**Kick-off memo: telescopic ladder**

Decorators, fitters and householders ask us for a leaning ladder that goes in a car boot and stands in a cupboard. We will build a telescopic ladder for them, about 10,000 a year. It sells in the middle of the market: cost matters, but safety comes first.

**Size and reach**
- At 75 degrees its top rests on a wall at least 3.0 m above the floor.
- Closed, no side is longer than 1.0 m.
- It weighs no more than 17 kg, and one person carries it in one hand.

**Load and standard**
- It carries one person of 150 kg, tools included, on any rung.
- The European ladder standard applies: an even rung pitch of 250 to 300 mm, at least 280 mm of clear width, and a base wider than the stiles on ladders over 3 m long.
- Strength test: 2,700 N on the rung just above mid-length, at 65 degrees.

**Use**
- Treads are level at 75 degrees. Those between 1 and 2 m above the floor, where people stand to work, are at least 70 mm deep.
- It can be used at lower heights, with some sections left closed.
- Every section locks by itself on both sides, and the user can see at each rung whether it has.
- One person standing on the floor closes it, with no more than 40 N from either hand. Hands stay clear of the closing rungs.
- Sections come down braked, so that a hand caught between two rungs is not injured.
- It lives outdoors and in vans: rain, dust and sand. Water must run out.

It stands on level, hard floors and leans on plain walls. Layout, materials, processes and suppliers are open.

The designer's answer:

## From a wall at 3 m to eleven rungs

A contact point 3.0 m up at 75° needs 3.0 / 0.966 = 3.11 m of ladder, so the widened base is compulsory. I take the largest pitch allowed, 300 mm, for the fewest sections. Each sliding rung adds 300 mm open and 33.5 mm closed; the third adds 58 mm closed, to leave room for fingers under it.

Ten rungs would touch the wall at 3.08 m, with little left for an awkward spot. Eleven reach 3.37 m, and the ladder closes to 903 mm.

The sliding tubes are 440 mm long and must be housed below the stack, so the lowest stacked rung sits 477 mm above the base. That is too high for a first step. A fixed rung at 177 mm fills the gap.

## What the stiles carry

| Case | Across the ladder | Along it |
|---|---|---|
| 1,500 N at 75° | 388 N | 1,449 N |
| 2,700 N at 65° | 1,141 N | 2,447 N |

I assume that one stile may take 70 %.

## Choices that shape the ladder

| Question | Taken | Alternative | Why it loses |
|---|---|---|---|
| Stile section | rounded triangle | round tube | at 44.8 mm wide, a round gives a section modulus of 2,000 mm³, the triangle 2,700; a round top tube, with no rung to hold it, can also turn, and its hole loses its pin |
| Release | two buttons; each landing rung frees the next | a button pair on every rung | hands would work beside each closing gap |
| Braking | air pistons | friction rings | the top section weighs about 12 N and needs 10 to 11.5 N to work its release; drag would leave it hanging |

## Eleven tubes in one nest

Tube 2 is the base, tubes 3 to 11 carry rungs, and tube 12 is a top tube without one. From tube 4 on, each is 4.2 mm narrower and 5.4 mm less deep than the last. With 1.4 mm walls that leaves gaps of 0.7 mm at the sides and 1.3 mm front and rear. Tubes 8 and 9 have 1.5 mm walls, and 0.1 mm less room inside.

In use tube 10 is worst: 388 × 2,626 × 854 / 3,480 × 0.7 = 175 N·m on 1,790 mm³, or 98 MPa. In the strength test it is tube 8: 1,141 × 2,026 × 1,454 / 3,480 = 966 N·m. With a 1.4 mm wall that would be 179 MPa shared equally, and 250 MPa with 70 % on one stile. Tubes 7 to 12 are therefore 6061-T6 (240 MPa proof), the larger ones 6063-T6, and the 1.5 mm walls of tubes 8 and 9 bring the 250 down to 250 × 1.4 / 1.5 = 233 MPa.

At full stroke at least 124 mm of tube stays inside the next, measured at its front. Acetal shoes, 124 mm long in front and 140 mm behind, fill the corner gaps there with 0.2 mm of play. They guide the joint, and stop the section against the lip of the bracket below. Those that run in tubes 8 and 9 are 0.1 mm thinner, and grey, so that they are not mixed up.

## Locking, and showing it

Each rung from the second up holds two sprung 8 mm steel pins. A pin passes through its own tube into the next smaller one, 5.7 mm deep. If a further tube is still nested there, the pin stops against it, 2.1 mm in. Its chamfer is therefore only 0.3 mm: while the tubes are centred, the full diameter reaches 0.4 mm past a 1.4 mm wall and 0.3 mm past a 1.5 mm one. A 0.6 mm chamfer would leave 0.1 mm or nothing, which their play can use up.

In use a pin carries 1,449 × 0.7 = 1,014 N: 20 MPa in shear, and 91 MPa of bearing on the wall.

From the third rung up, a red lever hangs below the rung when its pin is out: 13.5 mm when fully locked, about 8 mm with the pin 2.1 mm in. When the rung lands, the bracket below folds the lever, and the lever draws its pin. Only the lowest pins need a hand, so only they have buttons. Fingers may then lie on the second rung's tread, and a gap of 1.4 mm would crush them. The second brackets and the base tubes therefore stand 24.5 mm taller along the stile, which is 23.7 mm upright: the third rung stops 25 mm above the second, and its levers still fold on the brackets. Rungs 10 and 11 get softer springs, because little weight is left to fold their levers.

## Coming down slowly

A moulded piston closes each sliding tube's lower end. Its 0.8 mm skirt is 0.05 mm clear of the next tube; air pressure below spreads it. I estimate 0.3 to 1.1 m/s when the gap is a hand thick. From the third rung up, the stacked rungs close to 1.4 mm, so this needs trials.

## Rungs and base

Rungs 3 to 8 have treads 80 mm deep. The others, which people pass or should not stand on, have 50 mm; that saves about 75 g each. The longest plain rung, 330 mm, sees 1,500 × 330 / 4 = 124 N·m, about 52 MPa.

An 848 mm bar under both stiles makes the wide base, 860 mm over its rubber feet.

## Pieces at 10,000 ladders a year

| Pieces | Material | Process | What it asks of the shape |
|---|---|---|---|
| Tubes, rungs, bar | 6063-T6; tubes 7 to 12 6061-T6 | extrude, saw, drill, anodise; most rungs also milled | even walls, round corners |
| Brackets, sockets, grip | PA6-GF30 | injection mould with slides | cored from below, draft, crush ribs for the extrusions' scatter |
| Levers, buttons, shoes | acetal | injection mould | lead-ins on snaps |
| Pistons | LDPE | injection mould | thin skirt, sprung barbs |
| Lock pins | steel C10C | cold-head, turn the waist, zinc coat | one modest collar |
| Springs | stainless wire | coil | few coils, so that the pin can be drawn back for fitting |
| Feet, caps | EPDM | mould | cored feet, ribbed caps |

Bought: M5 countersunk bolts with washers and nuts, 4.2 mm tapping screws, and four 6 × 25 thread-forming screws with plain points for the lowest brackets.

## Building from the base up

1. Fix the lowest brackets on the base tubes. Insert the first sliding tubes, each with its piston and shoes. Add the second brackets and their pins.
2. Join both stiles with the two lowest rungs; add buttons and grip.
3. Insert the next tubes before sliding the rung over them: the shoes cannot pass the bracket's lip. Tighten the slit collars. Repeat to the top.
4. Push on the caps, then screw on the finished base.

## Check against the brief

| Target | Result | Verdict |
|---|---|---|
| Rests at 3.0 m | 3.37 m | met |
| Closed, 1.0 m | 903 × 860 mm | met |
| 17 kg, one hand | 15.0 kg, with a grip | mass met; carrying to be tested |
| 150 kg on any rung | metal at most 98 MPa; nylon plugs estimated at 62 to 74 MPa at single spots | to be tested |
| Pitch, clear width, wide base | 300 mm against 250 to 300, with nothing left for tolerances; 292 mm at the narrowest, against 280; 860 mm against 460 mm over the base tubes | width and base met; for the pitch, the tolerances must be added up, and it must shrink if they take it past 300 mm |
| Strength test | 179 × 1.4 / 1.5 = 167 MPa shared equally, 233 against 240 at 70 %, with 1.5 mm walls on tubes 8 and 9 | not shown: above a share of 0.7 × 240 / 233 = 72 % the tube yields; the share has to be measured on a sample, which is then to be tested, and the walls thickened if it is higher |
| Level treads, 70 mm | level; 80 mm on rungs 3 to 8 | met |
| Lower heights | unused sections stay stacked, pins only 2.1 mm in, less any play; the 0.3 mm chamfer leaves 2.1 − 0.3 − 1.5 = 0.3 mm at the thickest wall, and must still lead the pin into its hole | to be tested |
| Locks by itself, visibly | tab or button on each side, but unlocked looks much like locked under a stack, and a pin drawn on one side may stay out | missed; to be tested with users |
| 40 N a hand | about 49 N on each pin, rubbing at two faces: 49 × 0.3 × 2 + 14 = 43 N; more when dry; a 2 : 1 lever at each button must halve it, for twice the travel | missed |
| Hands clear | buttons on the front of the fixed second rung; nothing keeps fingers off its tread, but the third rung stops 1.4 + 23.7 = 25 mm above it, the usual gap for a finger; its folded levers reach 0.7 mm lower and leave only 24.3 mm; the brackets still meet at the stiles | missed at levers and stiles: the second brackets and base tubes must stand at least 0.7 mm taller, and a guard must keep fingers from between the brackets; then to be tested |
| Braked closing | estimated only | to be tested |
| Rain, dust, sand | coated metal, drained sockets | to be tested |
| Hard floors, plain walls | rubber feet and caps; a climber on rung 11 asks the floor for a friction of 0.268 × 3,226 / 3,480 = 0.25 | grip to be tested, also wet and dusty |
| Cost | | not costed; pieces, tools and assembly must be priced before release |

## Sections that can slip or slide out

The model that follows has none of the changes asked for here, nor those that the table asks for at the buttons, the brackets and the base tubes; all hold up its release.

- An unlocked tab already hangs 4.6 mm, against 8 mm when locked under a stack. The user has to look closely. Tabs and buttons need a green field that shows only with the pin through the wall.
- Nothing latches the closed ladder. It is carried top upward, or tied. A strap from the second rung must hold down both caps, and so every section. Its run has to be worked out: it must not slip inward off the caps, nor cover the buttons.
- The red tabs are bare and can be knocked. Cheeks on the brackets' front and rear faces, which pass outside the bracket below, must guard them and leave the green in sight; to be tried with boots.
- A pin drawn on one side only may stay out until the section is lifted. The green then stays hidden; the other pin has to be tested alone.

One more weak spot stays open: the middle sags an estimated 65 mm under 150 kg. The sag in the standard's bending test has to be worked out; if it is too much, the shoes need less play or the tubes thicker walls.

design.py (build123d, millimetres) builds the pieces and their assembly, and ends with product, the parts list, where each made piece names the folder of its shop programs. Its other words: bodies: what moves as one, the first standing still; joins: how the copies of a body hold; joints: a tree, each at 0 in the pose drawn; stops: copies that meet at the end of a range; couples: gears, screws, belts and cables; springs: their two ends; order: each copy with the way it comes from, and how far; show: about six seconds of the product at work; stands: false if it is held, hung or bolted down; mounted: what a wall, door or bench holds; carries: the load of its use; yearly: how many are made in a year; spec: the ratings, loads, sizes and flows of such a product. Part 1 of 2:

FILE: design.py
"""Telescopic leaning ladder, 3.5 m, with stabiliser bar: closed, at its working angle."""
from functools import cache
from math import asin, atan2, cos, degrees, hypot, radians, sin, sqrt, tan

from build123d import *


# Layout. Heights run along the stiles from the top of the bar; n counts the rungs from the floor
TILT = 15  # the stiles' lean from upright; the treads are level
SIN, COS, TAN = sin(radians(TILT)), cos(radians(TILT)), tan(radians(TILT))
BAR_HEIGHT, STILE_X, FIRST_RUNG, PITCH, STACK = 49, 194, 177, 300, 33.5
BASE, LAST, TOP = 2, 11, 12  # the base tubes end at rung 2; the top tubes have no rung
TOP_STROKE = 235
FINGER_ROOM = 24.5  # the second brackets are this much taller, and stop the third rung 25 mm above the second
RATING = 1500  # newtons: a climber of 150 kg
RUNGS, LATCHES, SECTIONS, SLIDING = range(1, TOP), range(BASE, TOP), range(BASE + 1, TOP), range(BASE + 1, TOP + 1)
WIDE_RUNGS = range(3, 9)
SIDES = LEFT, RIGHT = -1, 1
ENDS = FRONT, REAR = -1, 1
DRAFT, PLAY, FIT, SQUEEZE = 0.6, 0.25, 0.05, 0.8

# Tubes: rounded triangles with the apex outward, each a step smaller than the last
TUBE_W, STEP_W, APEX_R, STEP_R, APEX_ANGLE = 70, 4.2, 20, 1.1, 25
TUBE_D, STEP_D, BULGE, STEP_BULGE, CORNER_R = 92, 5.4, 11, 0.9, 8
WALL, TUBE_L = 1.4, 440
THICK, THICK_WALL = (8, 9), 1.5  # the strength test bends these tubes most
SLENDER = 7  # from this size up the tubes are stressed most, and of a stronger alloy
BASE_SKIN, CREASE_R, CREASE_DEPTH, CREASE_AT = 1, 3, 0.5, 0.7  # the base tubes are creased near the apex
LAND = 34  # a base tube's inner side is flat and thick over this width, for the lowest rung's screws
BARB_HOLE, BARB, BARB_Z, GUIDE_HOLE, LOCK_HOLE = 6, 0.7, -24, 8.5, 9

# Rungs
RUNG_H, RUNG_R, NOSE_H, NOSE_ROOT, NOSE_CUT = 31, 1.2, 3, 3, 10
TREAD, WIDE_TREAD, RUNG_WALL, TREAD_WALL = 50, 80, 1.4, 2
GROOVE_PITCH, GROOVE_R, GROOVE_DEPTH = 6, 1.2, 0.6
SCREW_D, SCREW_HOLE, PILOT, SCREW_X, SCREW_Z = 4.2, 4.5, 3.3, 34, -8

# Brackets
COLLAR, NECK, EDGE, PANEL_H, PANEL_DEPTH, EAR_R, EAR_H = 3.75, 13, 0.3, 15, 0.7, 5, 5
PANELS = ((0.02, 0.55), (0.63, 0.76))  # from the front corner to the apex
LIP, LIP_PLAY, PLUG_L, PLUG_WALL, RIB, CHANNEL, CRUSH_RIB = 3, 0.3, 62, 3, 2.5, (-7, 10.8), 1.5
SLIT, SLIT_X, LUG_R, LUG_RISE, LUG_DRAFT, LUG_T, BOSS_L = 2, 3, 4.2, 1.5, 8, 6, 11.5  # each collar is slit at its rear corner and screwed tight
STILE_SCREW_D, STILE_SCREW_L, STILE_PILOT, STILE_SCREW_Y, STILE_SCREW_Z, STILE_SPOT, STILE_WALL, SPINE = 6, 25, 5.1, 14, -22, 11, 4.5, (-4.5, 4.5)
DOG_D, DOG_L, DOG_HOLE, DOG_DEPTH = 4.5, 3.5, 5, 3  # a stile screw forms its thread in three walls of the bracket; its plain point stands in the base tube's wall
STILE_SEAT = DOG_DEPTH - TUBE_W / 2 - BASE_SKIN - STILE_SCREW_L
BRACKET_H = STACK * COS
REVEAL = (BRACKET_H - RUNG_H) / 2
RUNG_Y = TREAD / 2 * COS  # a rung's faces from the stile's axis
UNDERSIDE = -REVEAL - RUNG_H
CEILING, FLOOR = -REVEAL - TREAD_WALL, UNDERSIDE + RUNG_WALL

# Latches; x runs from the bracket's neck toward the middle of the rung
PIN_D, PIN_HOLE, PIN_L, PIN_Z, PIN_BACK, TRAVEL = 8, 8.3, 82, -13, 0.2, 8
FLANGE_D, FLANGE_T, WAIST_D, WAIST_L = 13, 2.5, 5, 5.2
PIVOT_X, TRUNNION_D, TRUNNION_L, LEVER_W, CHEEK, KNOB_R = 21, 4, 30, 10.4, 2.5, 2.5
ARM, TOE, HEEL, SOLE_T, OVERFOLD = 16, 29, 9, 3.5, 2.5
LOCK_SPRING, TOP_SPRING = (0.9, 11, 12, 54), (0.8, 10.4, 14, 51)  # wire, outside, coils, free length; few coils, so that a pin can be drawn back clear of its bore to be fitted
LIGHT = 10  # from this rung up the springs are softer, so that the section's own weight still folds its levers
BUTTON_L, BUTTON_H, BUTTON_T, BUTTON_X, BUTTON_Z = 28, 15, 2.5, 6, -14.5
STEM_H, JAW, PRONG_L = 10, 3.8, 11
LEVER_SLOT, BUTTON_SLOT = (PIVOT_X + 6, LEVER_W + 2 * PLAY, 3.2), (WAIST_L + TRAVEL + 4 * PLAY, STEM_H + 2 * PLAY, 2.2)  # long, wide, corner
SWING = 2 * degrees(asin(TRAVEL / 2 / ARM))
KNOB = (-TRAVEL / 2, sqrt(ARM**2 - (TRAVEL / 2) ** 2))
PIVOT_Z = FLOOR + TRUNNION_D / 2 + FIT
LEVER_SOLE = -BRACKET_H - PIVOT_Z
WAIST_X = PIVOT_X + TRAVEL / 2
FLANGE_X = WAIST_X + WAIST_L / 2
PIN_NOSE = NECK - PIN_BACK + FLANGE_X
SPRING_L = PLUG_L - PLUG_WALL - FLANGE_X - FLANGE_T
RESTING = PIN_BACK + STEP_W / 2  # a free pin stands this far out, against the tube that it is to lock
THROUGH = PIN_BACK + STEP_W  # and this far through that tube's wall, until the next tube is drawn out of its way
PRESSED = -RESTING - 0.35  # a button at the inner end of its slot

# Dampers and stop shoes
DAMPER_WALL, DAMPER_H, DAMPER_BARB_Z, TONGUE_W, BLEED = 2, 18, 13, 10, 2
SKIRT_H, SKIRT_T, SKIRT_FLARE, STUB_D, STUB_Y = 10, 0.8, 1.5, 2, 6
SHOE_W, SHOE_PLAY, SHOE_DROP, STUD_D, STUDS = 8, 0.2, 0.7, 4, (25, 50)  # the studs lie low, where the tube is hardly bent
SHOE_L = {FRONT: 124, REAR: 140}  # each reaches from the slanted lip to the tube's end
CORNER_STEP = (STEP_BULGE - STEP_W / 2, STEP_D / 2)
SHOE_ANGLE = degrees(atan2(CORNER_STEP[1], CORNER_STEP[0]))

# Caps, grip, sockets, bar and feet
CAP_W, CAP_H, CAP_R, CAP_RIBS, CAP_RIB, CAP_PITCH, CAP_GROOVE = 40, 33, 16, 3, 8, 9.5, 1.5
CAP_D, CAP_NOSE = 62, 6  # the nose bears on the wall
GRIP_W, GRIP_FOOT, GRIP_FLANGE, GRIP_DROP, GRIP_TOP, GRIP_WALL = 113, 92, 128, 16, -15.5, 2.5
LABEL, FINGER_PITCH, FINGER_R = (74, 11), 22, 55
GRIP_SCREW_X, GRIP_SCREW_Z = 40, -17
SOCKET_H, SOCKET_SLOPE, SOCKET_WALL, SOCKET_TAPER, SOCKET_SCREW_Z = 58, 11, 4, 0.9, 37
SOCKET_FLOOR, BOLT_D, BOLT_HOLE, BOLT_X, WASHER_T, SEAT_D, SEAT_Y = 4, 5, 5.5, 15, 1, 9, 49.5
DRAIN_D, DRAIN_DEPTH, DRAIN_Y = 2.5, 1.2, 41
BAR_EDGE, BAR_H = 13, 26
BAR_L, BAR_D, KEEL, BAR_WALL, KEEL_WALL, BOLT_WAY, COUNTERSINK = 848, 102, 34, 2, 4, 9, 11.2
OVER_FEET, FOOT_W, FOOT_WALL, FOOT_FACE, FOOT_R = 860, 52, 3.5, 19, 6
SOLE_GROOVE, SOLE_PITCH, FOOT_CORE = (4, 2.5), 11, (14, 9)
SOLE, FOOT_SCREWS, FOOT_SCREW_Z = (-42, 40), (12, 32), -7.5
BAR_BOLTS = [side * STILE_X + x for side in SIDES for x in (-BOLT_X, BOLT_X)]

LADDER = Pos(0, 0, BAR_HEIGHT) * Rot(-TILT, 0, 0)
LEVEL = Rot(TILT, 0, 0)  # the plane of the treads, as the stile sees it
REACH = 60  # more than a slanted bracket hangs below its top
LOW = (Align.CENTER, Align.CENTER, Align.MIN)


def steps(n):
    return max(n - BASE, 0)


def width(n):
    return TUBE_W - STEP_W * steps(n)


def skin(n):
    return BASE_SKIN if n <= BASE else 0


def wall(n):
    return THICK_WALL if n in THICK else WALL


def crown(n):
    """The level of a bracket's top: the second brackets stand taller, to leave room for fingers."""
    return FINGER_ROOM * COS if n == BASE else 0


def height(n):
    return FIRST_RUNG + PITCH * (n >= BASE) + STACK * steps(n) + FINGER_ROOM * (n > BASE)


def stroke(n):
    return TOP_STROKE if n == TOP else PITCH + height(n - 1) - height(n)


def neck(n):
    """The face that the rung butts against, from the stile's axis."""
    return -width(n) / 2 - NECK


def rung_half(n):
    return STILE_X + neck(n)


def tube_end(n):
    return SOCKET_FLOOR - height(n) if n == BASE else -TUBE_L


def corner(n, end=REAR):
    """Centre of a tube's rear or front corner."""
    return BULGE + CORNER_R - TUBE_W / 2 - CORNER_STEP[0] * steps(n), end * (TUBE_D / 2 - CORNER_R - CORNER_STEP[1] * steps(n))


def shoe_place(n, end, side=RIGHT):
    """A stop shoe's lower end on its tube: at full stroke it meets the lip of the bracket below."""
    x, y = corner(n, end)
    lip = (y + end * CORNER_R * sin(radians(SHOE_ANGLE))) * TAN - LIP / COS - STACK
    return Pos(side * x, y, lip - stroke(n) - SHOE_DROP - SHOE_L[end]) * Rot(0, 0, end * (90 + side * (SHOE_ANGLE - 90)))


def clamp_place(n):
    """In the middle of a collar's slit, on its screw's axis."""
    x, y = corner(n)
    y += CORNER_R + skin(n) + COLLAR + LUG_RISE
    return Vector(x + SLIT_X, y, y * TAN - STACK / 2)


def stile_screws(x, drop=0):
    """The axes of the two screws that carry an end of the lowest rung, where they pass x."""
    return [Vector(x, end * STILE_SCREW_Y, STILE_SCREW_Z / COS + end * STILE_SCREW_Y * TAN - drop) for end in ENDS]


def tube_holes(n):
    """Each hole through one wall: where it starts, the way in, and its diameter."""
    inner, barbs = ([(PIN_Z, GUIDE_HOLE)], [BARB_Z]) if n < TOP else ([], [])
    if n == BASE:
        holes = [((corner(n)[0], end * (TUBE_D / 2 + BASE_SKIN), SOCKET_SCREW_Z - height(n)), (0, -end, 0), PILOT) for end in ENDS]
    else:
        inner += [(PIN_Z + height(n - 1) - height(n) - stroke(n), LOCK_HOLE)]
        barbs += [DAMPER_BARB_Z - TUBE_L]
        seats = [Plane(shoe_place(n, end)) for end in ENDS]
        holes = [(seat.from_local_coords((CORNER_R, 0, z)), -seat.x_dir, STUD_D) for seat in seats for z in STUDS]
    x = width(n) / 2 + skin(n)
    return holes + [((-x, 0, z), (1, 0, 0), d) for z, d in inner] + [((way * x, 0, z), (-way, 0, 0), BARB_HOLE) for z in barbs for way in (-1, 1)]


def dog_holes():
    """In a base tube's thick inner side, likewise."""
    return [(at, (1, 0, 0), DOG_HOLE) for at in stile_screws(-TUBE_W / 2 - BASE_SKIN, PITCH)]


def bar_holes():
    """For the feet's screws in the bar's rear edge, likewise."""
    return [((side * (OVER_FEET / 2 - FOOT_W + x), BAR_D / 2, FOOT_SCREW_Z), (0, -1, 0), PILOT) for side in SIDES for x in FOOT_SCREWS]


def rung_holes(n):
    """Screw holes in a rung's rear wall, likewise."""
    holes = [(rung_half(n) - SCREW_X, SCREW_Z, SCREW_HOLE)] + [(GRIP_SCREW_X, GRIP_SCREW_Z, PILOT)] * (n == BASE)
    return [((LEVEL.inverse() * Pos(side * x, RUNG_Y, z)).position, (0, -COS, SIN), d) for x, z, d in holes for side in SIDES]


def rect(x0, x1, y0, y1):
    return Pos((x0 + x1) / 2, (y0 + y1) / 2) * Face.make_rect(x1 - x0, y1 - y0)


def rod(at, way, d, length):
    """A drill's path, from just outside the face."""
    return Plane(at, z_dir=way) * Pos(0, 0, -0.5) * Rot(0, 0, 45) * Solid.make_cylinder(d / 2, length + 0.5)


def between(solid, low, high):
    return solid.split(Plane(LEVEL).offset(low), Keep.TOP).split(Plane(LEVEL).offset(high), Keep.BOTTOM)


def slanted(outline, low, high, angle=0, at=PIN_Z):
    """An outline drawn along the stile between two level planes; a draft angle narrows it upward, true to size at `at`."""
    solid = Solid.extrude(Pos(0, 0, -3 * REACH) * outline, (0, 0, 6 * REACH))
    solid = between(solid, low, high)
    return solid.draft([f for f in solid.faces() if abs(f.normal_at().Z) < 0.1], Plane.XY.offset(at), angle) if angle else solid


def turned(*outline):
    """A solid about z from (radius, z) points."""
    with BuildPart() as p:
        with BuildSketch(Plane.XZ):
            Polygon((0, outline[0][1]), *outline, (0, outline[-1][1]), align=None)
        revolve(axis=Axis.Z)
    return p.part


def handed(make):
    """Pieces are drawn for the right stile; the left ones are their mirror images."""
    make = cache(make)
    return lambda *size, side=RIGHT: make(*size) if side == RIGHT else make(*size).mirror(Plane.YZ)


@cache
def barb():
    """Fits a hole in a tube's wall: its face at x = 0, with a ramp on its lower half."""
    r = BARB_HOLE / 2 - PLAY
    with BuildPart() as p:
        with BuildSketch(Plane.XZ):
            Polygon((-RIB, -BARB_HOLE), (-RIB, BARB_HOLE), (0, BARB_HOLE), (0, 0), (-2 * (BARB + 2 * PLAY), -2 * r), align=None)
        extrude(amount=BARB_HOLE, both=True)
        Cylinder(r, 2 * BARB_HOLE, rotation=(0, 90, 0), mode=Mode.INTERSECT)
    return p.part


@cache
def section(n, grow=0, flat=False):
    """A tube's outline, grown or shrunk all round."""
    r, tip = APEX_R - CORNER_R - STEP_R * steps(n), width(n) / 2 - CORNER_R
    with BuildSketch() as s:
        with BuildLine():
            apex = CenterArc((tip - r, 0), r, -APEX_ANGLE, 2 * APEX_ANGLE)
            TangentArc(apex @ 1, corner(n), tangent=apex % 1)
            if flat:
                Polyline(corner(n), (-tip, LAND / 2), (-tip, -LAND / 2), corner(n, FRONT))
            else:
                ThreePointArc(corner(n), (-tip, 0), corner(n, FRONT))
            TangentArc(apex @ 0, corner(n, FRONT), tangent=-(apex % 0))
        make_face()
        offset(amount=CORNER_R + grow)
    return s.face()


def outside(n, grow=0):
    return section(n, skin(n) + grow, flat=n <= BASE)


def creased(n, grow, flat=False):
    x = CREASE_AT * width(n) / 2 + grow
    flanks = (section(n, grow + CREASE_R - CREASE_DEPTH) & rect(x, TUBE_D, -TUBE_D, TUBE_D)).vertices().group_by(Axis.X)[0]
    with BuildSketch() as s:
        add(section(n, grow, flat))
        with Locations(*flanks):
            Circle(CREASE_R, mode=Mode.SUBTRACT)
    return s.face()


def tube_section(n):
    with BuildSketch() as s:
        add(creased(n, BASE_SKIN, flat=True) if n == BASE else section(n))
        add(section(n, -wall(n)), mode=Mode.SUBTRACT)
    return s.face()


@handed
def make_tube(n):
    with BuildPart() as p:
        extrude(Pos(0, 0, tube_end(n)) * tube_section(n), amount=REACH - tube_end(n), dir=(0, 0, 1))
        split(bisect_by=Plane(LEVEL).offset(crown(n) - LIP), keep=Keep.BOTTOM)
        add([rod(*hole, 6) for hole in tube_holes(n) + dog_holes() * (n == BASE)], mode=Mode.SUBTRACT)
    return p.part


def neck_hollow(n, grow=0):
    (x1, y), x0, y0 = corner(n), neck(n) + PLUG_WALL - grow, RUNG_Y - RIB + grow
    y1 = y0 + (y + CORNER_R - y0) / 3
    return Face(Wire.make_polygon([(x0, -y0), (x1, -y1), (x1, y1), (x0, y0)]))


def lip_notch(n):
    """Opens the lip above both barbs."""
    return slanted(Face.make_rect(width(n) + 2 * skin(n) + 4 * PLAY, BARB_HOLE + 2 * PLAY), BARB_Z * COS, crown(n) + LIP, -DRAFT, BARB_Z)


def boss_pocket(n):
    """Cores the screw's boss from above."""
    x = neck(n) - SCREW_X
    return slanted(rect(x + RIB - SCREW_D, x - RIB + SCREW_D, CHANNEL[1] + RIB, RUNG_Y - RUNG_WALL - RIB), SCREW_Z + 1, 0, -DRAFT, SCREW_Z)


def stile_holes():
    """Pilots for the stile screws, with a spot face and a way in for each head."""
    return [rod(at, (1, 0, 0), STILE_PILOT, STILE_SCREW_L) + Solid.make_cylinder(STILE_SPOT / 2, PLUG_L, Plane(at, z_dir=(-1, 0, 0))) for at in stile_screws(STILE_SEAT)]


def clamp_hole(n, room=LUG_T):
    """Pilot, clearance hole, and room for the screw's head beside the collar."""
    at = clamp_place(n)
    head = Solid.make_cylinder(SEAT_D / 2, room, Plane(at + (SLIT / 2 + LUG_T, 0, 0), z_dir=(1, 0, 0)))
    return rod(at, (-1, 0, 0), PILOT, SLIT + BOSS_L) + rod(at, (1, 0, 0), SCREW_HOLE, 2 * LUG_T) + head


def plug(n):
    """Lies against the rung's tread and rear wall; ribs that crush take up the extrusion's scatter on the other two sides."""
    x, y, sunk = neck(n), RUNG_Y - RUNG_WALL - FIT, CRUSH_RIB / 2 - FIT
    with BuildPart() as p:
        add(slanted(rect(x - PLUG_L, x, PLAY - y, y), FLOOR + FIT + PLAY, CEILING - FIT))
        chamfer([e for e in p.edges() if e.center().X < x - FIT], 2 * EDGE)
        with BuildSketch(Plane.YZ.offset(x)):
            ribs = [(sunk - y, z) for z in (CEILING - RIB, FLOOR + RIB)] + [(way * (y - RIB / 2), FLOOR + CRUSH_RIB / 2) for way in ENDS]
            with Locations(*[(v, z / COS + v * TAN) for v, z in ribs]):
                Circle(CRUSH_RIB / 2)
        extrude(amount=PLUG_WALL - PLUG_L)
    return p.part

@handed
def make_bracket(n):
    x, (cx, cy), apex, y = neck(n), corner(n), width(n) / 2, RUNG_Y - RUNG_WALL - FIT
    end, roof, clamp, channel = x - PLUG_L, CEILING - FIT - RIB, clamp_place(n), CHANNEL if n >= BASE else SPINE
    pockets = (RIB - y, channel[0] - RIB), (channel[1] + RIB, y - RIB)
    bays = [(end + PLUG_WALL, x)] if n >= BASE else [(end + PLUG_WALL, STILE_SEAT - PLAY), (STILE_SEAT + STILE_WALL, x + PLUG_WALL - STILE_WALL)]
    with BuildPart() as p:
        # collar, the neck that flares into it, and the lug for the clamp screw
        with BuildSketch(mode=Mode.PRIVATE) as outline:
            with BuildLine():
                flare = TangentArc((x, RUNG_Y + 2 * PLAY), (cx, cy + CORNER_R + COLLAR - PLAY), tangent=(1, 0))
                Polyline(flare @ 1, (cx, 0), (x, 0), flare @ 0)
            make_face()
            mirror(about=Plane.XZ)
            add(creased(n, skin(n) + COLLAR))
        collar = slanted(outline.face(), -BRACKET_H, crown(n))
        rims = [e for e in collar.edges() if abs((e % 0.5).Z) < 0.5 and e.center().X > x + FIT]
        with BuildSketch(Plane.YZ.offset(clamp.X + SLIT / 2 + LUG_T), mode=Mode.PRIVATE) as lug:
            with BuildLine():
                nose = CenterArc((clamp.Y, clamp.Z), LUG_R, LUG_DRAFT - 90, 180 - 2 * LUG_DRAFT)
                roots = [PolarLine(nose @ at, 4 * LUG_R, angle) @ 1 for at, angle in ((0, 180 + LUG_DRAFT), (1, 180 - LUG_DRAFT))]
                Line(*roots)
            make_face()
        add([collar.chamfer(EDGE, None, rims), plug(n), Solid.extrude(lug.sketch.face(), (-LUG_T - SLIT - BOSS_L, 0, 0))])
        if n < BASE:
            with Locations(LEVEL * Pos(-apex - EAR_R / 2, 0, 0)):
                Cone(EAR_R, EAR_R / 2, EAR_H, align=LOW)
        # sunk panels on the front flank
        panels = [slanted(rect(cx + a * (apex - cx), cx + b * (apex - cx), -REACH, 0), -(BRACKET_H + PANEL_H) / 2, (PANEL_H - BRACKET_H) / 2) for a, b in PANELS]
        cuts = [panel - slanted(section(n, skin(n) + COLLAR - PANEL_DEPTH), -BRACKET_H, 0) for panel in panels]
        # cored from below: the tube's seat, the neck, the latch channel and a pocket on each side of it
        cuts += [slanted(outside(n, FIT), -2 * BRACKET_H, crown(n) - LIP if n >= BASE else 2 * EAR_H),
                 slanted(neck_hollow(n), -2 * BRACKET_H, crown(n) - LIP, DRAFT) - slanted(outside(n, COLLAR - PLAY if n >= BASE else STILE_WALL), -3 * BRACKET_H, crown(n), -DRAFT * (n >= BASE))]
        cores = [(end + PLUG_WALL, x, *channel)] + [(*bay, *span) for bay in bays for span in pockets]
        cuts += [slanted(rect(*core), -2 * BRACKET_H, roof, DRAFT) for core in cores]
        if n >= BASE:  # the lip rests on its own tube and closes round the next
            cuts += [slanted(section(n + 1, LIP_PLAY), -2 * LIP, crown(n) + LIP), lip_notch(n)]
        else:  # ways for the stile screws and their key, which pass under the boss
            cuts += [slanted(rect(end - 1, end + PLUG_WALL + 1, *span), -2 * BRACKET_H, STILE_SCREW_Z + STILE_SPOT / 2 + RIB, DRAFT) for span in pockets]
        add(cuts, mode=Mode.SUBTRACT)
        # boss for the rung screw, the rib that stops the pin, and two barbs that locate the tube
        with BuildSketch(Plane.XZ.offset(-CHANNEL[1] - 1), mode=Mode.PRIVATE) as boss:
            with Locations((x - SCREW_X, SCREW_Z + SCREW_D)):
                SlotCenterToCenter(2 * SCREW_D, 2 * SCREW_D, rotation=90)
        ribs, stop = [between(Solid.extrude(boss.sketch.face(), (0, y - CHANNEL[1] - 2, 0)), FLOOR, roof + 1)], x - FLANGE_X + TRAVEL
        if n >= BASE:
            ribs += [slanted(rect(stop, stop + RIB, CHANNEL[0] - 1, CHANNEL[1] + 1), PIN_Z * COS + PIN_HOLE / 2 + 2 * PLAY, roof + 1)]
            ribs += [Rot(0, 0, angle) * Pos(BARB - apex - skin(n), 0, BARB_Z) * barb() for angle in (0, 180)]
        add(ribs)
        # the slit and the screws' holes
        cuts = [slanted(rect(clamp.X - SLIT / 2, clamp.X + SLIT / 2, 0, 2 * REACH), -2 * BRACKET_H, crown(n) + LIP), clamp_hole(n),
                rod((x - SCREW_X, y, SCREW_Z), (0, -1, 0), PILOT, y - CHANNEL[1] + 1), boss_pocket(n)]
        if n < BASE:  # holes for the stile screws
            cuts += stile_holes()
        else:  # the pin's bore and the slot for its tail
            cuts += [rod((end, 0, PIN_Z), (1, 0, 0), PIN_HOLE, PLUG_L + NECK + 1), Solid.make_box(PLUG_WALL + 1, PIN_HOLE, REACH, Plane((end - 0.5, -PIN_HOLE / 2, PIN_Z - REACH)))]
        if n == BASE:  # way for the button's stem
            cuts += [slanted(rect(x - PIVOT_X - BUTTON_SLOT[0] / 2 - 1, x - PIVOT_X + BUTTON_SLOT[0] / 2 + 1, -y - 1, 0), -2 * BRACKET_H, PIN_Z * COS + STEM_H / 2 + 3 * PLAY, DRAFT)]
        if n > BASE:  # way for the lever's toe, and notches for its trunnions
            with BuildSketch(Plane(LEVEL * Pos(x - PIVOT_X, PIN_Z * SIN, PIVOT_Z - TRUNNION_D / 2) * Rot(90, 0, 0))):
                SlotCenterToCenter(TRUNNION_D, TRUNNION_D + PLAY, rotation=90)
            cuts += [extrude(amount=TRUNNION_L / 2 + 2 * PLAY, both=True, mode=Mode.PRIVATE),
                     slanted(rect(x - 2, x + PLUG_WALL + 2, *CHANNEL), -2 * BRACKET_H, PIVOT_Z + ARM / 2 - 1, DRAFT)]
        add(cuts, mode=Mode.SUBTRACT)
    return p.part


@cache
def rung_section(wide):
    """Across a rung: the tread is level, and the faces run along the stile."""
    def box(y, low, high):
        return (low * TAN - y, low), (low * TAN + y, low), (high * TAN + y, high), (high * TAN - y, high)

    tread = WIDE_TREAD if wide else TREAD
    with BuildSketch() as s:
        Polygon(*box(TREAD / 2, UNDERSIDE, -REVEAL), align=None)
        if wide:
            add(rect(-tread / 2, tread / 2, -REVEAL - NOSE_H, -REVEAL))
            fillet(s.vertices().group_by(Axis.Y)[1].sort_by(Axis.X)[1:3], NOSE_ROOT)
        fillet([v for v in s.vertices() if v.Y < FLOOR or abs(v.X) > tread / 2 - 1], RUNG_R)
        with Locations((0, GROOVE_R - GROOVE_DEPTH - REVEAL)):
            with GridLocations(GROOVE_PITCH, 1, tread // GROOVE_PITCH - 1, 1):
                Circle(GROOVE_R, mode=Mode.SUBTRACT)
        Polygon(*box(TREAD / 2 - RUNG_WALL / COS, FLOOR, CEILING), align=None, mode=Mode.SUBTRACT)
    return s.face()


def make_rung(n):
    half = rung_half(n)
    with BuildPart() as p:
        extrude(Plane.YZ.offset(-half) * rung_section(n in WIDE_RUNGS), amount=2 * half, dir=(1, 0, 0))
        if n in WIDE_RUNGS:  # the noses' corners are cut back
            with BuildSketch():
                Polygon((half, TREAD / 2 + NOSE_ROOT), (half, WIDE_TREAD / 2), (half - NOSE_CUT, WIDE_TREAD / 2), align=None)
                mirror(about=Plane.XZ)
                mirror(about=Plane.YZ)
            extrude(amount=-REVEAL - NOSE_H - NOSE_ROOT, mode=Mode.SUBTRACT)
        if n > BASE:  # slots for the levers
            with BuildSketch(Plane.XY.offset(FLOOR)):
                with Locations(*[(side * half, PIN_Z * SIN) for side in SIDES]):
                    RectangleRounded(2 * LEVER_SLOT[0], *LEVER_SLOT[1:])
            extrude(amount=-RUNG_WALL, mode=Mode.SUBTRACT)
        if n == BASE:  # slots for the buttons
            with BuildSketch(Plane.XZ):
                with Locations(*[(side * (half - PIVOT_X), PIN_Z * COS) for side in SIDES]):
                    RectangleRounded(*BUTTON_SLOT)
            extrude(amount=TREAD, mode=Mode.SUBTRACT)
        add([rod(*hole, 3) for hole in rung_holes(n)], mode=Mode.SUBTRACT)
    return p.part


def make_lock_pin():
    with BuildPart() as p:
        Cylinder(PIN_D / 2, PIN_L, align=LOW)
        chamfer(p.edges().filter_by(GeomType.CIRCLE), 0.3)
        with Locations((0, 0, PIN_NOSE)):
            Cylinder(FLANGE_D / 2, FLANGE_T, align=LOW)
        chamfer(p.edges().filter_by(GeomType.CIRCLE).group_by(SortBy.RADIUS)[-1], 0.3)
        with BuildSketch(Plane.XY.offset(PIN_NOSE)):
            Circle(PIN_D / 2)
            Circle(WAIST_D / 2, mode=Mode.SUBTRACT)
        extrude(amount=-WAIST_L, mode=Mode.SUBTRACT)
    return p.part


def coil(wire, outside, length):
    with BuildPart() as p:
        Cylinder(outside / 2, length, align=LOW)
        Cylinder(outside / 2 - wire, length, align=LOW, mode=Mode.SUBTRACT)
    return p.part


def make_lock_spring():
    return coil(*LOCK_SPRING[:2], SPRING_L)


def make_top_spring():
    return coil(*TOP_SPRING[:2], SPRING_L)


def make_button_spring():
    return coil(*LOCK_SPRING[:2], SPRING_L + RESTING)


def lever_channel():
    with BuildPart() as p:
        with BuildSketch(Plane.XY.offset(LEVER_SOLE + SOLE_T)):
            Rectangle(3 * TOE, LEVER_W - 2 * CHEEK - PLAY)
        extrude(amount=3 * ARM, taper=-DRAFT)
    return p.part


def make_lever():
    """Bell crank about its trunnions, folded: the sole lands on the bracket below, and the fork draws the pin."""
    heel = FLOOR - PIVOT_Z + (HEEL - 1) * tan(radians(OVERFOLD))
    with BuildPart() as p:
        with BuildSketch(Plane.XZ) as s:
            with BuildLine():
                knob = CenterArc(KNOB, KNOB_R, 0, 180 + SWING)
                back = PolarLine(knob @ 1, FLANGE_D / 2, SWING - 90)
                Polyline(back @ 1, (-KNOB_R, 2), (-HEEL, 2), (-HEEL, heel), (-KNOB_R, heel), (0, LEVER_SOLE), (TOE, LEVER_SOLE), (TOE, 0.5), knob @ 0 - (0, KNOB_R + 0.8), knob @ 0)
            make_face()
            fillet(s.vertices().group_by(Axis.X)[-1], 2)
            fillet(s.vertices().group_by(Axis.X)[0], 1)
        extrude(amount=LEVER_W / 2, both=True, taper=DRAFT)
        with BuildSketch(Plane.XZ):
            Circle(TRUNNION_D / 2 + FIT)
        extrude(amount=TRUNNION_L / 2, both=True, taper=DRAFT)
        add(lever_channel(), mode=Mode.SUBTRACT)
    return p.part


BUTTON_FACE = Plane((0, -RUNG_Y / COS - 2 * FIT, 0), x_dir=(1, 0, 0), z_dir=(0, -COS, SIN))


def stem_slots():
    """The fork with its hooks, and a window that keeps the stem's wall even."""
    r = WAIST_D / 2 + FIT
    with BuildPart() as p:
        with BuildSketch(Plane.YZ.offset(-WAIST_L)):
            Polygon((-PRONG_L, 0), (WAIST_D + 1, 0), (WAIST_D + 1, r + 1), (r + 0.5, JAW / 2), (r - 0.8, JAW / 2), (r - 0.8, r), (-r, r), (-r, JAW / 2), (-PRONG_L, JAW / 2), align=None)
            mirror(about=Plane.XZ)
            add(rect(1 - TREAD / 2, -PRONG_L - BUTTON_T, -JAW / 2, JAW / 2))
        extrude(amount=REACH, dir=(1, 0, 0))
    return p.part


@handed
def make_button():
    """About the middle of the pin's waist, over which its two prongs snap."""
    outer, middle = WAIST_X - RESTING - BUTTON_X, BUTTON_Z / COS - PIN_Z
    with BuildPart() as p:
        with BuildSketch(Plane.XZ.offset(TREAD / 2 + BUTTON_T)):
            RectangleRounded(WAIST_L + PLAY, STEM_H, 2)
        extrude(amount=-TREAD / 2 - BUTTON_T - WAIST_D, taper=DRAFT)
        split(bisect_by=BUTTON_FACE.offset(1), keep=Keep.BOTTOM)
        add(stem_slots(), mode=Mode.SUBTRACT)
        with BuildSketch(BUTTON_FACE) as s:
            add(rect(outer - BUTTON_L, outer, middle - BUTTON_H / 2, middle + BUTTON_H / 2))
            fillet(s.vertices().group_by(Axis.X)[0], BUTTON_H / 2 - 0.5)
            fillet(s.vertices().group_by(Axis.X)[-1], 1)
        extrude(amount=BUTTON_T, taper=TILT + 2)
        with BuildSketch(BUTTON_FACE.offset(BUTTON_T)):  # thumb rib
            with Locations((outer - 3, middle)):
                RectangleRounded(3.5, BUTTON_H - 3, 1)
        extrude(amount=2, taper=TILT + 2)
    return p.part


def skirt(n, grow=0):
    return Pos(0, 0, -SKIRT_H) * section(n - 1, grow - wall(n - 1) - FIT)


@cache
def make_damper(n):
    """A piston that shuts the lower end of tube n. Its thin skirt runs free in the next larger tube: the air under it spreads it to a seal, and passes it on the way up."""
    with BuildPart() as p:
        extrude(skirt(n), amount=SKIRT_H, dir=(0, 0, 1), taper=SKIRT_FLARE)
        extrude(skirt(n, -SKIRT_T), amount=SKIRT_H - DAMPER_WALL, dir=(0, 0, 1), taper=3 * SKIRT_FLARE, mode=Mode.SUBTRACT)
        with Locations((0, STUB_Y, -SKIRT_H)):  # the sprue's stub
            Cone(STUB_D / 2, STUB_D / 2 + PLAY, SKIRT_H, align=LOW)
        extrude(section(n, -wall(n) - FIT), amount=DAMPER_H, dir=(0, 0, 1), taper=DRAFT)
        add([Rot(0, 0, angle) * Pos(width(n) / 2 - wall(n) + BARB, 0, DAMPER_BARB_Z) * Rot(180, 0, 0) * barb() for angle in (0, 180)])
        extrude(Pos(0, 0, DAMPER_H) * section(n, -wall(n) - DAMPER_WALL), amount=DAMPER_H, dir=(0, 0, -1), taper=DRAFT, mode=Mode.SUBTRACT)
        with BuildSketch(Plane.XY.offset(1)):  # slits that let the barbs spring
            with GridLocations(1, TONGUE_W + DAMPER_WALL, 1, 2):
                Rectangle(TUBE_W, DAMPER_WALL)
        extrude(amount=DAMPER_H, taper=-DRAFT, mode=Mode.SUBTRACT)
        Hole(BLEED / 2)
    return p.part


@cache
def make_stop_shoe(end, outer_wall=WALL):
    """A crescent between the corners of two tubes, about the centre of the inner one. It carries the joint's bending all along the overlap; the outer tube keeps its studs in their holes."""
    with BuildPart() as p:
        with BuildSketch():
            with Locations((hypot(*CORNER_STEP), 0)):
                Circle(CORNER_R - outer_wall - SHOE_PLAY)
            Circle(CORNER_R, mode=Mode.SUBTRACT)
            Rectangle(4 * CORNER_R, SHOE_W, mode=Mode.INTERSECT)
        extrude(amount=SHOE_L[end])
        with BuildSketch(Plane.YZ.offset(CORNER_R - WALL)):
            with Locations(*[(0, z) for z in STUDS]):
                Circle((STUD_D - PLAY) / 2)
        extrude(amount=WALL + PLAY)
    return p.part


@handed
def make_cap():
    with BuildPart() as p:
        with BuildSketch(Plane(LEVEL * Pos(0, CAP_NOSE))):
            RectangleRounded(CAP_W - 2 * CAP_GROOVE, CAP_D - 2 * CAP_GROOVE, CAP_R - CAP_GROOVE)
        extrude(amount=CAP_H / COS, dir=(0, 0, 1))
        fillet(p.faces().sort_by(Axis.Z)[-1].edges(), 4)
        for k in range(CAP_RIBS):
            with BuildPart() as rib:
                with BuildSketch(Plane(Pos(0, 0, (k * CAP_PITCH + CAP_RIB / 2 + 0.5) / COS) * LEVEL * Pos(0, CAP_NOSE))):
                    RectangleRounded(CAP_W, CAP_D + 3, CAP_R + 1)
                extrude(amount=CAP_RIB / 2, both=True)
                chamfer(rib.edges().filter_by(Plane(LEVEL)), CAP_GROOVE - PLAY)
        add(slanted(section(TOP, -SQUEEZE), -BRACKET_H, BRACKET_H - LIP), mode=Mode.SUBTRACT)
    return p.part


def grip_holes():
    return [rod((side * GRIP_SCREW_X, RUNG_Y, GRIP_SCREW_Z), (0, 1, 0), SCREW_HOLE, 2 * GRIP_WALL) for side in SIDES]


def label_recess():
    y = RUNG_Y + GRIP_WALL + FIT
    return Pos(0, -y, (GRIP_TOP + UNDERSIDE) / 2 / COS - y * TAN) * Solid.make_box(LABEL[0], 2 * PANEL_DEPTH, LABEL[1], Plane((-LABEL[0] / 2, -PANEL_DEPTH, -LABEL[1] / 2)))


def make_grip():
    y, foot = RUNG_Y + GRIP_WALL + FIT, UNDERSIDE - GRIP_DROP
    with BuildPart() as p:
        with BuildSketch(Plane(LEVEL * Rot(90, 0, 0))):
            Polygon((0, GRIP_TOP), (0, foot), (GRIP_FOOT / 2, foot), (GRIP_W / 2 - 2, UNDERSIDE - 2), (GRIP_FLANGE / 2, UNDERSIDE - 2),
                    (GRIP_FLANGE / 2, UNDERSIDE), (GRIP_W / 2, UNDERSIDE), (GRIP_W / 2, GRIP_TOP), align=None)
            mirror(about=Plane.YZ)
            with Locations((0, foot - FINGER_R + 0.8)):
                with GridLocations(FINGER_PITCH, 1, 4, 1):
                    Circle(FINGER_R, mode=Mode.SUBTRACT)
        extrude(amount=TREAD, both=True)
        Box(2 * GRIP_W, 2 * y, 4 * REACH, mode=Mode.INTERSECT)
        # the seat for the rung, and the hollow under it
        add(slanted(rect(-GRIP_W, GRIP_W, -RUNG_Y - FIT, RUNG_Y + FIT), UNDERSIDE, 0, -DRAFT, UNDERSIDE / COS - y * TAN), mode=Mode.SUBTRACT)
        for z, size in ((UNDERSIDE, (GRIP_W - 3 * GRIP_WALL, TREAD - 0.5)), (foot + GRIP_WALL + 0.5, (GRIP_FOOT - GRIP_WALL, TREAD - 1))):
            with BuildSketch(Plane(Pos(0, 0, z / COS) * LEVEL)):
                Rectangle(*size)
        loft(ruled=True, mode=Mode.SUBTRACT)
        add([label_recess(), *grip_holes()], mode=Mode.SUBTRACT)
    return p.part


def drains():
    """Grooves under the socket's floor, from a hole in each corner."""
    x, y = corner(BASE)[0], DRAIN_Y - DRAIN_D
    return [Solid.extrude(rect(x - DRAIN_D, x + DRAIN_D, *sorted((end * y, end * REACH))), (0, 0, DRAIN_DEPTH)) for end in ENDS]


def socket_seat(grow):
    seat = Solid.extrude(Pos(0, 0, SOCKET_FLOOR) * outside(BASE, grow), (0, 0, 2 * SOCKET_H))
    return seat.draft([f for f in seat.faces() if abs(f.normal_at().Z) < 0.1], Plane.XY.offset(SOCKET_FLOOR), -DRAFT)


def make_socket():
    x = corner(BASE)[0]
    with BuildPart() as p:
        extrude(outside(BASE, SOCKET_WALL), amount=2 * SOCKET_H, dir=(0, 0, 1), taper=SOCKET_TAPER)
        split(bisect_by=Plane(Pos(0, 0, SOCKET_H) * Rot(0, SOCKET_SLOPE, 0)), keep=Keep.BOTTOM)
        with BuildSketch():  # the tube has play, but for ribs that crush against it beside the screws and between them
            with Locations((x, 0)):
                with GridLocations(SEAT_D - CRUSH_RIB, 1, 2, 1):
                    Rectangle(CRUSH_RIB, 2 * TUBE_D)
            Rectangle(2 * TUBE_W, CRUSH_RIB)
        ribs = extrude(amount=3 * SOCKET_H, mode=Mode.PRIVATE)
        add([socket_seat(0), socket_seat(PLAY) - ribs], mode=Mode.SUBTRACT)
        with GridLocations(2 * BOLT_X, 1, 2, 1):
            Hole(BOLT_HOLE / 2)
        with Locations(*[(x, end * DRAIN_Y) for end in ENDS]):
            Hole(DRAIN_D / 2)
        add(drains(), mode=Mode.SUBTRACT)
        for end in ENDS:
            with Locations(Pos(x, end * SEAT_Y, SOCKET_SCREW_Z) * Rot(-90 * end, 0, 0)):
                Cylinder(SEAT_D / 2, SOCKET_WALL, align=LOW, mode=Mode.SUBTRACT)
                Cylinder(SCREW_HOLE / 2, 2 * SOCKET_WALL, mode=Mode.SUBTRACT)
    return p.part


@cache
def bar_outline(grow=0):
    with BuildSketch() as s:
        Polygon((0, 0), (0, -BAR_H), (KEEL / 2, -BAR_H), (BAR_D / 2, -BAR_EDGE), (BAR_D / 2, 0), align=None)
        mirror(about=Plane.YZ)
        fillet(s.vertices(), BAR_WALL + 0.6)
        offset(amount=grow)
    return s.face()


def bar_section():
    """Three chambers; the bolts clamp through the webs of the narrow middle one, whose thick keel takes their heads."""
    web = BOLT_WAY / 2 + BAR_WALL
    with BuildSketch() as s:
        add(bar_outline())
        add(bar_outline(-BAR_WALL), mode=Mode.SUBTRACT)
        add(rect(-web, web, 1 - BAR_H, -1))
        with Locations((0, (KEEL_WALL - BAR_H - BAR_WALL) / 2)):
            RectangleRounded(BOLT_WAY, BAR_H - BAR_WALL - KEEL_WALL, 1, mode=Mode.SUBTRACT)
    return s.face()


def make_bar():
    with BuildPart() as p:
        extrude(Plane.YZ.offset(-BAR_L / 2) * bar_section(), amount=BAR_L, dir=(1, 0, 0))
        with Locations(*[Pos(x, 0, -BAR_H) * Rot(180, 0, 0) for x in BAR_BOLTS]):
            CounterSinkHole(BOLT_HOLE / 2, COUNTERSINK / 2, BAR_H, 90)
        add([rod(*hole, 3) for hole in bar_holes()], mode=Mode.SUBTRACT)
    return p.part

GROUND = LEVEL * Pos(0, 0, -BAR_HEIGHT)

def foot_holes():
    return [rod((x, BAR_D / 2 - 1, FOOT_SCREW_Z), (0, 1, 0), SCREW_HOLE, 2 * FOOT_WALL) for x in FOOT_SCREWS]


@handed
def make_foot():
    """From its inner face outward, about the top of the bar; the sole is level."""
    y, brow = BAR_D / 2 + FOOT_WALL, FOOT_WALL - FOOT_FACE
    sole = [tuple((GROUND * Pos(0, v)).position)[1:] for v in SOLE]
    with BuildPart() as p:
        with BuildSketch(Plane.YZ) as s:
            Polygon((-y, FOOT_WALL), (-y, brow), *sole, (y, brow), (y, FOOT_WALL), align=None)
            fillet(s.vertices(), FOOT_R + 0.5)
        extrude(amount=FOOT_W)
        fillet(p.faces().sort_by(Axis.X)[-1].edges(), FOOT_R)
        extrude(Plane.YZ * bar_outline(-SQUEEZE), amount=FOOT_W - (OVER_FEET - BAR_L) / 2, dir=(1, 0, 0), mode=Mode.SUBTRACT)
        with Locations(GROUND * Pos(FOOT_W / 2, 0, 0)):
            with GridLocations(SOLE_PITCH, 1, 3, 1):
                Box(SOLE_GROOVE[0], 2 * BAR_D, 2 * SOLE_GROOVE[1], mode=Mode.SUBTRACT)
        with BuildSketch(Plane(GROUND * Plane.YZ.location)):
            with Locations((0, FOOT_R + FOOT_CORE[1] / 2)):
                with GridLocations(FOOT_CORE[0] + FOOT_WALL, 1, 4, 1):
                    RectangleRounded(*FOOT_CORE, 3)
        extrude(amount=FOOT_W - 2 * FOOT_R, mode=Mode.SUBTRACT)
        add(foot_holes(), mode=Mode.SUBTRACT)
    return p.part


# Bought parts
def make_tapping_screw(length):
    return turned((0.4, -length), (SCREW_D / 2, 3.4 - length), (SCREW_D / 2, 0), (4, 0), (4, 2), (2.6, 3.5))


def make_bar_bolt():
    return turned((2, -40), (BOLT_D / 2, -39.5), (BOLT_D / 2, -3.1), (COUNTERSINK / 2, 0))


def make_stile_screw():
    r, dog, root = STILE_SCREW_D / 2, DOG_D / 2, DOG_L - STILE_SCREW_L
    return turned((dog - EDGE, -STILE_SCREW_L), (dog, EDGE - STILE_SCREW_L), (dog, root), (r, root + r - dog), (r, 0), (5.25, 0), (5.25, 0.5), (4.75, 1.3), (2.1, 3.3))


def make_washer(bore, across, thick):
    with BuildPart() as p:
        Cylinder(across / 2, thick, align=LOW)
        Hole(bore / 2)
    return p.part


def make_lock_nut():
    with BuildPart() as p:
        with BuildSketch():
            RegularPolygon(4, 6, major_radius=False)
        extrude(amount=4.7)
        Cylinder(3.6, 6.2, align=LOW)
        Hole(BOLT_D / 2)
    return p.part


# Places
def centre(n):
    return LADDER * Pos(0, 0, height(n))


def stile(n, side):
    return centre(n) * Pos(side * STILE_X, 0, 0)


def turn(side):
    return Rot(0, 0, 90 - 90 * side)


def on_pin(n, side, x):
    """On a pin's axis, x from the neck's face toward the middle of the rung, which z points to."""
    return centre(n) * Pos(side * (rung_half(n) - x), 0, PIN_Z) * Rot(0, -90 * side, 0)


def out(n):
    return RESTING if n == BASE else 0


def pivot(n, side):
    return centre(n) * LEVEL * Pos(side * (rung_half(n) - PIVOT_X), PIN_Z * SIN, PIVOT_Z) * turn(side)


def button(side):
    return centre(BASE) * Pos(side * (rung_half(BASE) - WAIST_X + RESTING), 0, PIN_Z) * LEVEL


def damper(n):
    return [stile(n, side) * Pos(0, 0, -TUBE_L) * turn(side) * make_damper(n) for side in SIDES]


def across(n, side, at, way):
    """A screw's place at a point of the right stile, its head toward the outside (1) or the middle (-1)."""
    return stile(n, side) * Pos(side * at.X, at.Y, at.Z) * Rot(0, 90 * side * way, 0)


def rung_screw(n, side):
    return centre(n) * Pos(side * (rung_half(n) - SCREW_X), RUNG_Y, SCREW_Z) * BEHIND


BEHIND = Rot(-90, 0, 0)

if __name__ == "__main__":
    lock_pin, lock_spring, top_spring, button_spring, lever = make_lock_pin(), make_lock_spring(), make_top_spring(), make_button_spring(), make_lever()
    socket, bar_bolt, washer, nut = make_socket(), make_bar_bolt(), make_washer(5.3, 10, WASHER_T), make_lock_nut()
    screw, clamp_screw, grip_screw = make_tapping_screw(13), make_tapping_screw(19), make_tapping_screw(9.5)
    stile_screw = make_stile_screw()
    assembly = Compound(children=[
        LADDER * make_bar(),  # Stabiliser bar
        LADDER * Pos(FOOT_W - OVER_FEET / 2, 0, 0) * make_foot(side=LEFT),  # Left foot
        LADDER * Pos(OVER_FEET / 2 - FOOT_W, 0, 0) * make_foot(),  # Right foot
        *[LADDER * Pos(side * STILE_X, 0, 0) * turn(side) * socket for side in SIDES],  # Socket
        *[LADDER * Pos(x, 0, -BAR_H) * Rot(180, 0, 0) * bar_bolt for x in BAR_BOLTS],  # Bar bolt
        *[LADDER * Pos(x, 0, SOCKET_FLOOR) * washer for x in BAR_BOLTS],  # Bar washer
        *[LADDER * Pos(x, 0, SOCKET_FLOOR + WASHER_T) * nut for x in BAR_BOLTS],  # Bar nut
        *[LADDER * Pos(side * (STILE_X + corner(BASE)[0]), end * SEAT_Y, SOCKET_SCREW_Z) * Rot(-90 * end, 0, 0) * screw for end in ENDS for side in SIDES],  # Socket screw
        *[LADDER * Pos(at) * Pos(0, FOOT_WALL, 0) * BEHIND * screw for at, *_ in bar_holes()],  # Foot screw
        stile(2, LEFT) * make_tube(2, side=LEFT),  # Left base tube
        stile(2, RIGHT) * make_tube(2),  # Right base tube
        stile(3, LEFT) * make_tube(3, side=LEFT),  # Left tube 3
        stile(3, RIGHT) * make_tube(3),  # Right tube 3
        stile(4, LEFT) * make_tube(4, side=LEFT),  # Left tube 4
        stile(4, RIGHT) * make_tube(4),  # Right tube 4
        stile(5, LEFT) * make_tube(5, side=LEFT),  # Left tube 5
        stile(5, RIGHT) * make_tube(5),  # Right tube 5
        stile(6, LEFT) * make_tube(6, side=LEFT),  # Left tube 6
        stile(6, RIGHT) * make_tube(6),  # Right tube 6
        stile(7, LEFT) * make_tube(7, side=LEFT),  # Left tube 7
        stile(7, RIGHT) * make_tube(7),  # Right tube 7
        stile(8, LEFT) * make_tube(8, side=LEFT),  # Left tube 8
        stile(8, RIGHT) * make_tube(8),  # Right tube 8
        stile(9, LEFT) * make_tube(9, side=LEFT),  # Left tube 9
        stile(9, RIGHT) * make_tube(9),  # Right tube 9
        stile(10, LEFT) * make_tube(10, side=LEFT),  # Left tube 10
        stile(10, RIGHT) * make_tube(10),  # Right tube 10
        stile(11, LEFT) * make_tube(11, side=LEFT),  # Left tube 11
        stile(11, RIGHT) * make_tube(11),  # Right tube 11
        stile(12, LEFT) * make_tube(12, side=LEFT),  # Left top tube
        stile(12, RIGHT) * make_tube(12),  # Right top tube
        centre(1) * LEVEL * make_rung(1),  # Rung 1
        stile(1, LEFT) * make_bracket(1, side=LEFT),  # Left bracket 1
        stile(1, RIGHT) * make_bracket(1),  # Right bracket 1
        centre(2) * LEVEL * make_rung(2),  # Rung 2
        stile(2, LEFT) * make_bracket(2, side=LEFT),  # Left bracket 2
        stile(2, RIGHT) * make_bracket(2),  # Right bracket 2
        centre(3) * LEVEL * make_rung(3),  # Rung 3
        stile(3, LEFT) * make_bracket(3, side=LEFT),  # Left bracket 3
        stile(3, RIGHT) * make_bracket(3),  # Right bracket 3
        centre(4) * LEVEL * make_rung(4),  # Rung 4
        stile(4, LEFT) * make_bracket(4, side=LEFT),  # Left bracket 4
        stile(4, RIGHT) * make_bracket(4),  # Right bracket 4
        centre(5) * LEVEL * make_rung(5),  # Rung 5
        stile(5, LEFT) * make_bracket(5, side=LEFT),  # Left bracket 5
        stile(5, RIGHT) * make_bracket(5),  # Right bracket 5
        centre(6) * LEVEL * make_rung(6),  # Rung 6
        stile(6, LEFT) * make_bracket(6, side=LEFT),  # Left bracket 6
        stile(6, RIGHT) * make_bracket(6),  # Right bracket 6
        centre(7) * LEVEL * make_rung(7),  # Rung 7
        stile(7, LEFT) * make_bracket(7, side=LEFT),  # Left bracket 7
        stile(7, RIGHT) * make_bracket(7),  # Right bracket 7
        centre(8) * LEVEL * make_rung(8),  # Rung 8
        stile(8, LEFT) * make_bracket(8, side=LEFT),  # Left bracket 8
        stile(8, RIGHT) * make_bracket(8),  # Right bracket 8
        centre(9) * LEVEL * make_rung(9),  # Rung 9
        stile(9, LEFT) * make_bracket(9, side=LEFT),  # Left bracket 9
        stile(9, RIGHT) * make_bracket(9),  # Right bracket 9
        centre(10) * LEVEL * make_rung(10),  # Rung 10
        stile(10, LEFT) * make_bracket(10, side=LEFT),  # Left bracket 10
        stile(10, RIGHT) * make_bracket(10),  # Right bracket 10
        centre(11) * LEVEL * make_rung(11),  # Rung 11
        stile(11, LEFT) * make_bracket(11, side=LEFT),  # Left bracket 11
        stile(11, RIGHT) * make_bracket(11),  # Right bracket 11
        *damper(3),  # Damper 3
        *damper(4),  # Damper 4
        *damper(5),  # Damper 5
        *damper(6),  # Damper 6
        *damper(7),  # Damper 7
        *damper(8),  # Damper 8
        *damper(9),  # Damper 9
        *damper(10),  # Damper 10
        *damper(11),  # Damper 11
        *damper(12),  # Damper 12
        stile(LAST, LEFT) * make_cap(side=LEFT),  # Left cap
        stile(LAST, RIGHT) * make_cap(),  # Right cap
        centre(BASE) * make_grip(),  # Grip
        button(LEFT) * make_button(side=LEFT),  # Left button
        button(RIGHT) * make_button(),  # Right button
        *[on_pin(n, side, PIN_BACK - NECK - out(n)) * lock_pin for n in LATCHES for side in SIDES],  # Lock pin
        *[on_pin(BASE, side, FLANGE_X + FLANGE_T - RESTING) * button_spring for side in SIDES],  # Button spring
        *[on_pin(n, side, FLANGE_X + FLANGE_T) * lock_spring for n in range(BASE + 1, LIGHT) for side in SIDES],  # Lock spring
        *[on_pin(n, side, FLANGE_X + FLANGE_T) * top_spring for n in range(LIGHT, TOP) for side in SIDES],  # Top spring
        *[pivot(n, side) * lever for n in SECTIONS for side in SIDES],  # Release lever
        *[stile(n, side) * shoe_place(n, FRONT, side) * make_stop_shoe(FRONT) for n in SLIDING if n - 1 not in THICK for side in SIDES],  # Stop shoe
        *[stile(n, side) * shoe_place(n, REAR, side) * make_stop_shoe(REAR) for n in SLIDING if n - 1 not in THICK for side in SIDES],  # Rear stop shoe
        *[stile(n, side) * shoe_place(n, FRONT, side) * make_stop_shoe(FRONT, THICK_WALL) for n in SLIDING if n - 1 in THICK for side in SIDES],  # Slim stop shoe
        *[stile(n, side) * shoe_place(n, REAR, side) * make_stop_shoe(REAR, THICK_WALL) for n in SLIDING if n - 1 in THICK for side in SIDES],  # Slim rear stop shoe
        *[across(1, side, at, -1) * stile_screw for side in SIDES for at in stile_screws(STILE_SEAT)],  # Stile screw
        *[across(n, side, clamp_place(n) + (SLIT / 2 + LUG_T, 0, 0), 1) * clamp_screw for n in RUNGS for side in SIDES],  # Clamp screw
        *[rung_screw(n, side) * screw for n in RUNGS for side in SIDES],  # Rung screw
        *[centre(BASE) * Pos(side * GRIP_SCREW_X, RUNG_Y + GRIP_WALL + FIT, GRIP_SCREW_Z) * BEHIND * grip_screw for side in SIDES],  # Grip screw
    ])

HAND = {LEFT: "Left", RIGHT: "Right"}
UP, ACROSS, BACK, DOWN = Vector(0, SIN, COS), Vector(1, 0, 0), Vector(0, COS, -SIN), Vector(0, 0, -1)


def tube(n, side):
    return f"{HAND[side]} " + {BASE: "base tube", TOP: "top tube"}.get(n, f"tube {n}")


def made(name, material, finish):
    return {name: {"folder": name.lower().replace(" ", "_"), "material": material, "finish": finish}}


def alloy(n):
    return "aluminium 6061-T6" if n >= SLENDER else ALUMINIUM


ALUMINIUM, NYLON, ACETAL, POLYTHENE, RUBBER, STEEL = "aluminium 6063-T6", "PA6-GF30", "acetal (POM)", "LDPE", "rubber EPDM", "cold-heading steel C10C"
SPRING_WIRE, SILVER, BLACK, RED = "stainless spring steel 301", "aluminium", "#202022 plastic", "#d2302c plastic"
pieces = {
    "Bar bolt": {"bought": "ISO10642 M5x40"}, "Bar washer": {"bought": "ISO7089 M5"}, "Bar nut": {"bought": "ISO7040 M5"},
    "Socket screw": {"bought": "TAPPING 4.2x13", "finish": "blackened steel"},
    "Rung screw": {"bought": "TAPPING 4.2x13"}, "Foot screw": {"bought": "TAPPING 4.2x13"}, "Clamp screw": {"bought": "TAPPING 4.2x19"}, "Grip screw": {"bought": "TAPPING 4.2x9.5"},
    "Stile screw": {"bought": "thread-forming screw 6 x 25, button head, dog point", "finish": "zinc steel", "material": "bolt steel 23MnB4",
                    "threads": [{"male": True, "d": STILE_SCREW_D, "pitch": -1, "from": [0, 0, 0], "to": [0, 0, DOG_L - STILE_SCREW_L]}]},
}
for names, material, finish in (
    (["Stabiliser bar", *(f"Rung {n}" for n in RUNGS)], ALUMINIUM, SILVER),
    *(([tube(n, side) for side in SIDES], alloy(n), SILVER) for n in SLIDING),
    ([tube(BASE, side) for side in SIDES], ALUMINIUM, "black anodised"),
    (["Socket", "Grip", *(f"{HAND[side]} bracket {n}" for n in RUNGS for side in SIDES)], NYLON, BLACK),
    (["Stop shoe", "Rear stop shoe"], ACETAL, "white plastic"),
    (["Slim stop shoe", "Slim rear stop shoe"], ACETAL, "#8a8d90 plastic"),
    ([f"Damper {n}" for n in SLIDING], POLYTHENE, "white plastic"),
    (["Release lever", "Left button", "Right button"], ACETAL, RED),
    (["Left foot", "Right foot", "Left cap", "Right cap"], RUBBER, "black rubber"),
    (["Lock pin"], STEEL, "zinc steel"),
    (["Lock spring", "Top spring", "Button spring"], SPRING_WIRE, "stainless steel"),
):
    for name in names:
        pieces |= made(name, material, finish)


def nth(name, n, side, first=BASE + 1):
    return f"{name}-{2 * (n - first) + 1 + (side == RIGHT)}"
